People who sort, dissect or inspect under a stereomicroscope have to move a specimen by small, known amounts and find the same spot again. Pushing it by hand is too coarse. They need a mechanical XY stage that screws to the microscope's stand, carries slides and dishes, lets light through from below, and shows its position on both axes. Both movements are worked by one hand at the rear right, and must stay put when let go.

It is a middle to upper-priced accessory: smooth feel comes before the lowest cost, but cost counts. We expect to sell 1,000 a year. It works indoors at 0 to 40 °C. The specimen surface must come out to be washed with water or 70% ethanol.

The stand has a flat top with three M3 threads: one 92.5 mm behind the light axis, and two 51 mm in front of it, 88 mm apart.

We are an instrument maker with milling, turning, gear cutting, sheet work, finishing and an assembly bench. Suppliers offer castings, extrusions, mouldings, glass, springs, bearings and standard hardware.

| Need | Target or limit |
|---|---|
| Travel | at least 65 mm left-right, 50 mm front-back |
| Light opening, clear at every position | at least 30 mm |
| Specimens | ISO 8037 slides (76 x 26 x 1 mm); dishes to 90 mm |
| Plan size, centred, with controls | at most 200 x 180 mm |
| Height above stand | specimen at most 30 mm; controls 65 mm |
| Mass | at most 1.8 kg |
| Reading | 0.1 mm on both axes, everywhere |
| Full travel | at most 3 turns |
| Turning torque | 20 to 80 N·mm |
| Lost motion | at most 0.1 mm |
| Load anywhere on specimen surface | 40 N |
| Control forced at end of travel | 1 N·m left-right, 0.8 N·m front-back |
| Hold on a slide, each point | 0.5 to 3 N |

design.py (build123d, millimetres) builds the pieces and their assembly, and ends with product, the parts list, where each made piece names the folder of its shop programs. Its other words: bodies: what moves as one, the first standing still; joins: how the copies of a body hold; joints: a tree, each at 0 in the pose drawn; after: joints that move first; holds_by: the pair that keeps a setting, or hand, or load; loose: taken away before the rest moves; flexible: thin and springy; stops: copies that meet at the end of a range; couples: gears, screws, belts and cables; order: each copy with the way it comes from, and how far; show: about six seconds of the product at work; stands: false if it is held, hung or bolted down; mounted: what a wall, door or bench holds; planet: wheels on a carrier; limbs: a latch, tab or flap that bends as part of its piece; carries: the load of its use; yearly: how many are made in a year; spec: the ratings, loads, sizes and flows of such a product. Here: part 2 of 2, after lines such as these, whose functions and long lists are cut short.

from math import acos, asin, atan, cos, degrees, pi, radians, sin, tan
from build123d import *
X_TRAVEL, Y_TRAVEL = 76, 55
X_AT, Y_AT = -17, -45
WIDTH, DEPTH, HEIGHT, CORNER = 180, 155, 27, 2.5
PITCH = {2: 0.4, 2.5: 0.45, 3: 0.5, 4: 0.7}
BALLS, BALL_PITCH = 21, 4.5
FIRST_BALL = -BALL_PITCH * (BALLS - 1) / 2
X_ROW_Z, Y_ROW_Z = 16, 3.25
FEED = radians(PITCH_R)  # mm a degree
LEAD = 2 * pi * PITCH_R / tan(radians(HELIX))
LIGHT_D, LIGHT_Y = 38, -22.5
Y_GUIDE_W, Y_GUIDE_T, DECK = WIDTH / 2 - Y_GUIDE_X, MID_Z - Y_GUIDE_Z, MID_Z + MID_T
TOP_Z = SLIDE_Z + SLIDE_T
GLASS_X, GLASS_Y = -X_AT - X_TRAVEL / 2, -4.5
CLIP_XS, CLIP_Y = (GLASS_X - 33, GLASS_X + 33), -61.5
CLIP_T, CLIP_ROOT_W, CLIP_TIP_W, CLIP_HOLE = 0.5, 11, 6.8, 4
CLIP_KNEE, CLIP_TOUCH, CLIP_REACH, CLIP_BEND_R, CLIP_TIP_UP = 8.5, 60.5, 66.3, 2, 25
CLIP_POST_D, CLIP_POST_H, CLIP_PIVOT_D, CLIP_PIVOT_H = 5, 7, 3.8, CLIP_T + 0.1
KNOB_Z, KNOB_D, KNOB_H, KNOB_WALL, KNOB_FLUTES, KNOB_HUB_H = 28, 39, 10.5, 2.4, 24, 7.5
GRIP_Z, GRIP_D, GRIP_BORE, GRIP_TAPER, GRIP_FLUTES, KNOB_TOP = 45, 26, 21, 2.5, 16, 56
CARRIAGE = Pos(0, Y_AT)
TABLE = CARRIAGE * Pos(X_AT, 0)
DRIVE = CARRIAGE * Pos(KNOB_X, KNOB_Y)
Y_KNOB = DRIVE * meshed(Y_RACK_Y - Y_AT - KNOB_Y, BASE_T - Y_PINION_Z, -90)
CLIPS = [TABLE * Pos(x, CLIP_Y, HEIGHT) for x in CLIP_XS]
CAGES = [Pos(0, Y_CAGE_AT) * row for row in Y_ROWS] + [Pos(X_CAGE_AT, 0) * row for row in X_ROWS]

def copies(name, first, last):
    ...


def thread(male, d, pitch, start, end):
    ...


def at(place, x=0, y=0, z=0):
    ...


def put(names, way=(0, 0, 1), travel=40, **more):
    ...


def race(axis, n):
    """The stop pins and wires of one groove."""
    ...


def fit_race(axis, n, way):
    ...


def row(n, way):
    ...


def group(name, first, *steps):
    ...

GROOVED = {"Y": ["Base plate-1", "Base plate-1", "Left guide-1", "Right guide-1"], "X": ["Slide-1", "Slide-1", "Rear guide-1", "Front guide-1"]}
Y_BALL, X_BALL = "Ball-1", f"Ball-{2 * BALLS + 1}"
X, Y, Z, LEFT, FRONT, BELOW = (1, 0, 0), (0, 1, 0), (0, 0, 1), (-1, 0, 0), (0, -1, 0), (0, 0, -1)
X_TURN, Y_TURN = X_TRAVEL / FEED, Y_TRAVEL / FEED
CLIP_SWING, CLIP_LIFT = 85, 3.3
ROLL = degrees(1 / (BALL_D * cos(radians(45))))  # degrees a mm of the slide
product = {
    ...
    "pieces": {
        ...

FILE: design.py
        "Flat screw": {"bought": "countersunk cross-recess screw ISO 7046 M2x6", "material": "steel", "finish": "blackened steel",
                       "grams": 0.17, "threads": [thread(True, 2, PITCH[2], -1.2, -6)]},
        "Stop screw": {"bought": "slotted cheese-head screw ISO 1207 M2x4", "material": "steel", "finish": "zinc steel",
                       "grams": 0.2, "threads": [thread(True, 2, PITCH[2], 0, -4)]},
        "Shaft washer": {"bought": "NYLON M4"},
        "Thrust washer": {"bought": "plastic washer M6, 6.4 x 12 x 1, thin, nylon", "material": "pa66", "finish": "white nylon", "grams": 0.09},
        "Shim": {"bought": "shim ring 6 x 12 x 0.5, steel, DIN 988", "material": "steel strip, cold rolled", "finish": "steel", "grams": 0.33},
        "Wave washer": {"bought": "wave spring washer 8 x 14 x 0.15, for 8 mm shaft, 25 N", "material": "spring steel",
                        "finish": "bright steel", "grams": 0.12, "flexible": True},
    },
    "bodies": {
        "base": ["Base plate-1"],
        "carriage": ["Middle plate-1", "Left guide-1", "Right guide-1", "Rear guide-1", "Front guide-1", "Y scale-1", "Drive cover-1",
                     "Post-1", "Shaft washer-1", *race("Y", 3), *race("Y", 4), *race("X", 3), *race("X", 4), *copies("Dowel", 2, 5),
                     *copies("Guide screw", 1, 8), *copies("Bar screw", 1, 8), *copies("Preload screw", 1, 6),
                     *copies("Flat screw", 7, 8), *copies("Thrust washer", 1, 3),
                     *[c for name in ("Stop screw", "Shim", "Wave washer", "Friction disc") for c in copies(name, 1, 2)]],
        "table": ["Slide-1", "X rack-1", "Top plate-1", "Edge strip-1", "X vernier-1", *race("X", 1), *race("X", 2), *copies("Flat screw", 1, 6),
                  *copies("Rack screw", 1, 3), *[c for name in ("Clip post", "Post screw", "Collar", "Clip screw") for c in copies(name, 1, 2)]],
        "y cages": [*copies("Cage", 1, 2), *copies("Ball", 2, 2 * BALLS)], "y ball": [Y_BALL],
        "x cages": [*copies("Cage", 3, 4), *copies("Ball", 2 * BALLS + 2, 4 * BALLS)], "x ball": [X_BALL],
        "large knob": ["X sleeve-1", "Large knob-1"],
        "small knob": ["Y shaft-1", "Dial-1", "Set screw-1", "End nut-1", "Small knob-1", "Cap-1"],
        "left clip": ["Clip-1"], "right clip": ["Clip-2"], "glass": ["Glass-1"],
    },
    "joins": [["Post-1", "Rear guide-1", "glue"], ["Large knob-1", "X sleeve-1", "press"], ["Small knob-1", "Dial-1", "press"],
              ["Cap-1", "Small knob-1", "glue"], ["Y scale-1", "Middle plate-1", "glue"], ["X vernier-1", "Top plate-1", "glue"],
              ["Dowel-1", "Base plate-1", "press"], *[[dowel, "Right guide-1", "press"] for dowel in copies("Dowel", 2, 3)],
              *[[dowel, "Rear guide-1", "press"] for dowel in copies("Dowel", 4, 5)],
              *[[copy, piece, "glue" if "wire" in copy else "press"]
                for axis, pieces in GROOVED.items() for n, piece in enumerate(pieces, 1) for copy in race(axis, n)]],
    "joints": [
        {"name": "y", "type": "slide", "on": "base", "moves": "carriage", "at": at(CARRIAGE, z=Y_ROW_Z), "axis": Y, "range": [0, Y_TRAVEL]},
        {"name": "x", "type": "slide", "on": "carriage", "moves": "table", "at": at(TABLE, z=X_ROW_Z), "axis": X, "range": [0, X_TRAVEL]},
        {"name": "y cages", "type": "slide", "on": "base", "moves": "y cages", "at": at(CAGES[0]), "axis": Y, "range": [0, Y_TRAVEL / 2]},
        {"name": "x cages", "type": "slide", "on": "carriage", "moves": "x cages", "at": at(CAGES[2]), "axis": X, "range": [0, X_TRAVEL / 2]},
        {"name": "y ball", "type": "hinge", "on": "y cages", "moves": "y ball", "at": at(CAGES[0], FIRST_BALL), "axis": Z},
        {"name": "x ball", "type": "hinge", "on": "x cages", "moves": "x ball", "at": at(CAGES[2], FIRST_BALL), "axis": Z},
        {"name": "large knob", "type": "hinge", "on": "carriage", "moves": "large knob", "at": at(DRIVE, z=KNOB_Z), "axis": Z,
         "range": [0, X_TURN], "holds_by": ["Thrust washer-2", "X sleeve-1"]},
        {"name": "small knob", "type": "hinge", "on": "carriage", "moves": "small knob", "at": at(DRIVE, z=GRIP_Z), "axis": Z,
         "range": [0, Y_TURN], "holds_by": ["Thrust washer-3", "Dial-1"]},
        {"name": "left clip", "type": "hinge", "on": "table", "moves": "left clip", "at": at(CLIPS[0], z=CLIP_POST_H), "axis": Z,
         "range": [-CLIP_SWING, 180 + CLIP_SWING], "holds_by": ["Clip-1", "Clip post-1"]},
        {"name": "right clip", "type": "hinge", "on": "table", "moves": "right clip", "at": at(CLIPS[1], z=CLIP_POST_H), "axis": Z,
         "range": [-180 - CLIP_SWING, CLIP_SWING], "holds_by": ["Clip-2", "Clip post-2"]},
        {"name": "glass", "type": "slide", "on": "table", "moves": "glass", "at": at(TABLE, GLASS_X, GLASS_Y, TOP_Z), "axis": Z,
         "range": [0, 20], "loose": True, "after": {"left clip": 90, "right clip": -90}},
    ],
    "couples": [
        {"follows": "y", "drive": "small knob", "ratio": FEED, "between": ["Y rack-1", "Y shaft-1"]},
        {"follows": "x", "drive": "large knob", "ratio": FEED, "between": ["X rack-1", "X sleeve-1"]},
        *[{"follows": follows, "drive": drive, "ratio": ratio, "between": pair, "friction": True, "planet": True}
          for follows, drive, ratio, pair in (("y ball", "y", -ROLL, [Y_BALL, "Y race wire-5"]), ("y cages", "y", 0.5, [Y_BALL, "Y race wire-2"]),
                                              ("x ball", "x", ROLL, [X_BALL, "X race wire-2"]), ("x cages", "x", 0.5, [X_BALL, "X race wire-5"]))],
    ],
    "limbs": [{"name": f"{side} leaf", "of": f"Clip-{n}", "box": [[-CLIP_ROOT_W, CLIP_KNEE, -2 * CLIP_POST_H], [CLIP_ROOT_W, CLIP_REACH + 1, 1]],
               "at": at(CLIPS[n - 1], 0, CLIP_KNEE, CLIP_POST_H), "axis": X, "range": [0, CLIP_LIFT]} for n, side in ((1, "left"), (2, "right"))],
    "stops": [
        {"joint": "y", "at": 0, "between": ["Middle plate-1", "Y vernier-1"]},
        {"joint": "y", "at": Y_TRAVEL, "between": ["Middle plate-1", "Y vernier-1"]},
        {"joint": "x", "at": 0, "between": ["Slide-1", "Stop screw-2"]},
        {"joint": "x", "at": X_TRAVEL, "between": ["Slide-1", "Stop screw-1"]},
    ],
    "order": [  # grease holds each row of balls in its groove until the other groove closes on it
        {"put": ["Base plate-1"]}, *fit_race("Y", 1, LEFT), *fit_race("Y", 2, X),
        put(["Y rack-1", "Dowel-1"]), put(copies("Base screw", 1, 3), BELOW),
        group("carriage", "Middle plate-1", put(["Y scale-1"]),
              group("rear guide", "Rear guide-1", *fit_race("X", 3, FRONT), put(copies("Dowel", 4, 5), BELOW), put(["Post-1"], BELOW, 45)),
              put(["@rear guide"]), put(copies("Bar screw", 1, 4), BELOW), put(["Shaft washer-1"], BELOW), put(["Y shaft-1"], BELOW, 55),
              group("right guide", "Right guide-1", *fit_race("Y", 4, LEFT), put(copies("Dowel", 2, 3))),
              put(["@right guide"], BELOW), put(copies("Guide screw", 1, 4), BELOW)),
        *row(2, X), {"put": ["@carriage"], "path": [[1.2, 0, 0], [0, 0, 30]]}, *row(1, LEFT),
        group("left guide", "Left guide-1", *fit_race("Y", 3, X)), put(["@left guide"], LEFT),
        put(copies("Guide screw", 5, 8) + copies("Preload screw", 1, 3), BELOW),
        put(["Y vernier-1", "Thrust washer-1"]), put(copies("Base screw", 4, 5), BELOW), *row(3, FRONT),
        group("slide", "Slide-1", *fit_race("X", 1, Y), *fit_race("X", 2, FRONT), put(["X rack-1"]), put(copies("Rack screw", 1, 3))),
        put(["@slide"], FRONT, 140), *row(4, FRONT),
        group("front guide", "Front guide-1", *fit_race("X", 4, Y)), put(["@front guide"], FRONT),
        put(copies("Bar screw", 5, 8) + copies("Preload screw", 4, 6), BELOW),
        put(["Drive cover-1", *copies("Stop screw", 1, 2)]), put(copies("Flat screw", 7, 8)),
        group("large knob", "X sleeve-1", put(["Large knob-1"])), put(["@large knob"], lead=LEAD, at=at(DRIVE)),
        group("top", "Top plate-1", put(["X vernier-1", *copies("Clip post", 1, 2)]), put(copies("Post screw", 1, 2), BELOW)),
        {"put": ["@top"], "path": [[0, -15, 0], [0, 0, 40]]}, put(["Edge strip-1"]), put(copies("Flat screw", 1, 6)),
        *[put([name]) for name in ("Thrust washer-2", "Shim-1", "Wave washer-1", "Friction disc-1", "Friction disc-2",
                                   "Wave washer-2", "Shim-2", "Thrust washer-3")],
        group("small knob", "Dial-1", put(["Small knob-1"])), put(["@small knob"]), put(["End nut-1"]),
        put(["Set screw-1"], at(Rot(Y_KNOB.orientation), 1), 15), put(["Cap-1"]), put(["Glass-1"]),
        *[put(copies(name, 1, 2)) for name in ("Clip", "Collar", "Clip screw")],
    ],
    "show": [{"move": {"large knob": X_TURN}, "seconds": 1.6}, {"move": {"small knob": Y_TURN}, "seconds": 1.4},
             {"move": {"large knob": X_TURN / 2, "small knob": Y_TURN / 2}, "seconds": 1.2},
             {"move": {"left clip": 20, "right clip": -20}, "seconds": 0.8},
             {"move": {"large knob": 0, "small knob": 0, "left clip": 0, "right clip": 0}, "seconds": 1.4}],
    "carries": [{"on": ["Glass-1"], "newtons": 40}],
    "stands": False,
    "mounted": ["Base plate-1"],
    "spec": {
        "size": [WIDTH - X_AT, DEPTH - Y_AT, KNOB_TOP], "grams": 1560,
        "wetted": ["Glass-1", "Clip-1", "Clip-2"], "meets": ["water", "ethanol"], "range_c": [0, 40],
        "mates": [],
        "work": [{"drive": "large knob", "by": "finger", "out": "x", "travel": X_TRAVEL, "newtons": 5},
                 {"drive": "small knob", "by": "finger", "out": "y", "travel": Y_TRAVEL, "newtons": 5}],
        "loads": [{"on": "Glass-1", "newtons": 40, "way": BELOW, "at": at(TABLE, GLASS_X, GLASS_Y, HEIGHT)},
                  {"joint": "large knob", "newton_metres": 1}, {"joint": "small knob", "newton_metres": 0.8}],  # forced against a stop
        "acts": [
            {"act": "lift", "mate": "microscope stand", "grip": "Middle plate-1", "at": at(CARRIAGE, WIDTH / 2, 0, DECK - 2),
             "by": ["weight"], "curve": [[0, 0], [1, 15.3], [50, 15.3]], "source": "worked"},
            {"act": "raise clip tip", "joint": "left leaf", "from": 0, "to": CLIP_LIFT, "grip": "Clip-1", "at": at(CLIPS[0], 0, CLIP_REACH - 1, 2.3),
             "hold": "Base plate-1", "by": ["Clip-1"], "curve": [[0, 1.2], [CLIP_LIFT, 2.1]], "source": "worked"},
            {"act": "swing clip", "joint": "left clip", "from": 0, "to": -45, "grip": "Clip-1", "at": at(CLIPS[0], -4.8, 20, 5.7),
             "hold": "Base plate-1", "by": [["Clip-1", "Glass-1"], ["Clip-1", "Clip post-1"]],
             "curve": [[0, 2], [-2, 1.5], [-45, 1.5]], "source": "worked"},
            {"act": "push slide under clips", "mate": "slide", "at": at(TABLE, GLASS_X, CLIP_Y + CLIP_TOUCH, HEIGHT),
             "hold": "Base plate-1", "by": ["Clip-1", "Clip-2"], "curve": [[0, 0], [2, 3.9], [4, 2.1], [20, 2.1]], "source": "worked"},
            {"act": "turn X knob", "joint": "large knob", "from": 0, "to": X_TURN, "grip": "Large knob-1", "at": at(DRIVE, KNOB_D / 2, 0, KNOB_Z + 5),
             "hold": "Base plate-1", "by": ["Wave washer-1", ["Thrust washer-2", "X sleeve-1"]],
             "curve": [[0, 50], [5, 40], [X_TURN - 1, 40], [X_TURN, 150]], "source": "worked"},
            {"act": "turn Y knob", "joint": "small knob", "from": 0, "to": Y_TURN, "grip": "Small knob-1", "at": at(DRIVE, GRIP_D / 2, 0, GRIP_Z + 5),
             "hold": "Base plate-1", "by": ["Wave washer-2", ["Thrust washer-3", "Dial-1"]],
             "curve": [[0, 55], [5, 45], [Y_TURN - 1, 45], [Y_TURN, 150]], "source": "worked"},
            # Pushed up through the light hole, with the stage off its stand
            {"act": "take glass out", "joint": "glass", "from": 0, "to": 20, "grip": "Glass-1", "at": [0, LIGHT_Y, TOP_Z],
             "hold": "Base plate-1", "by": ["weight"], "curve": [[0, 0.7], [20, 0.7]], "source": "worked"},
        ],
    },
}
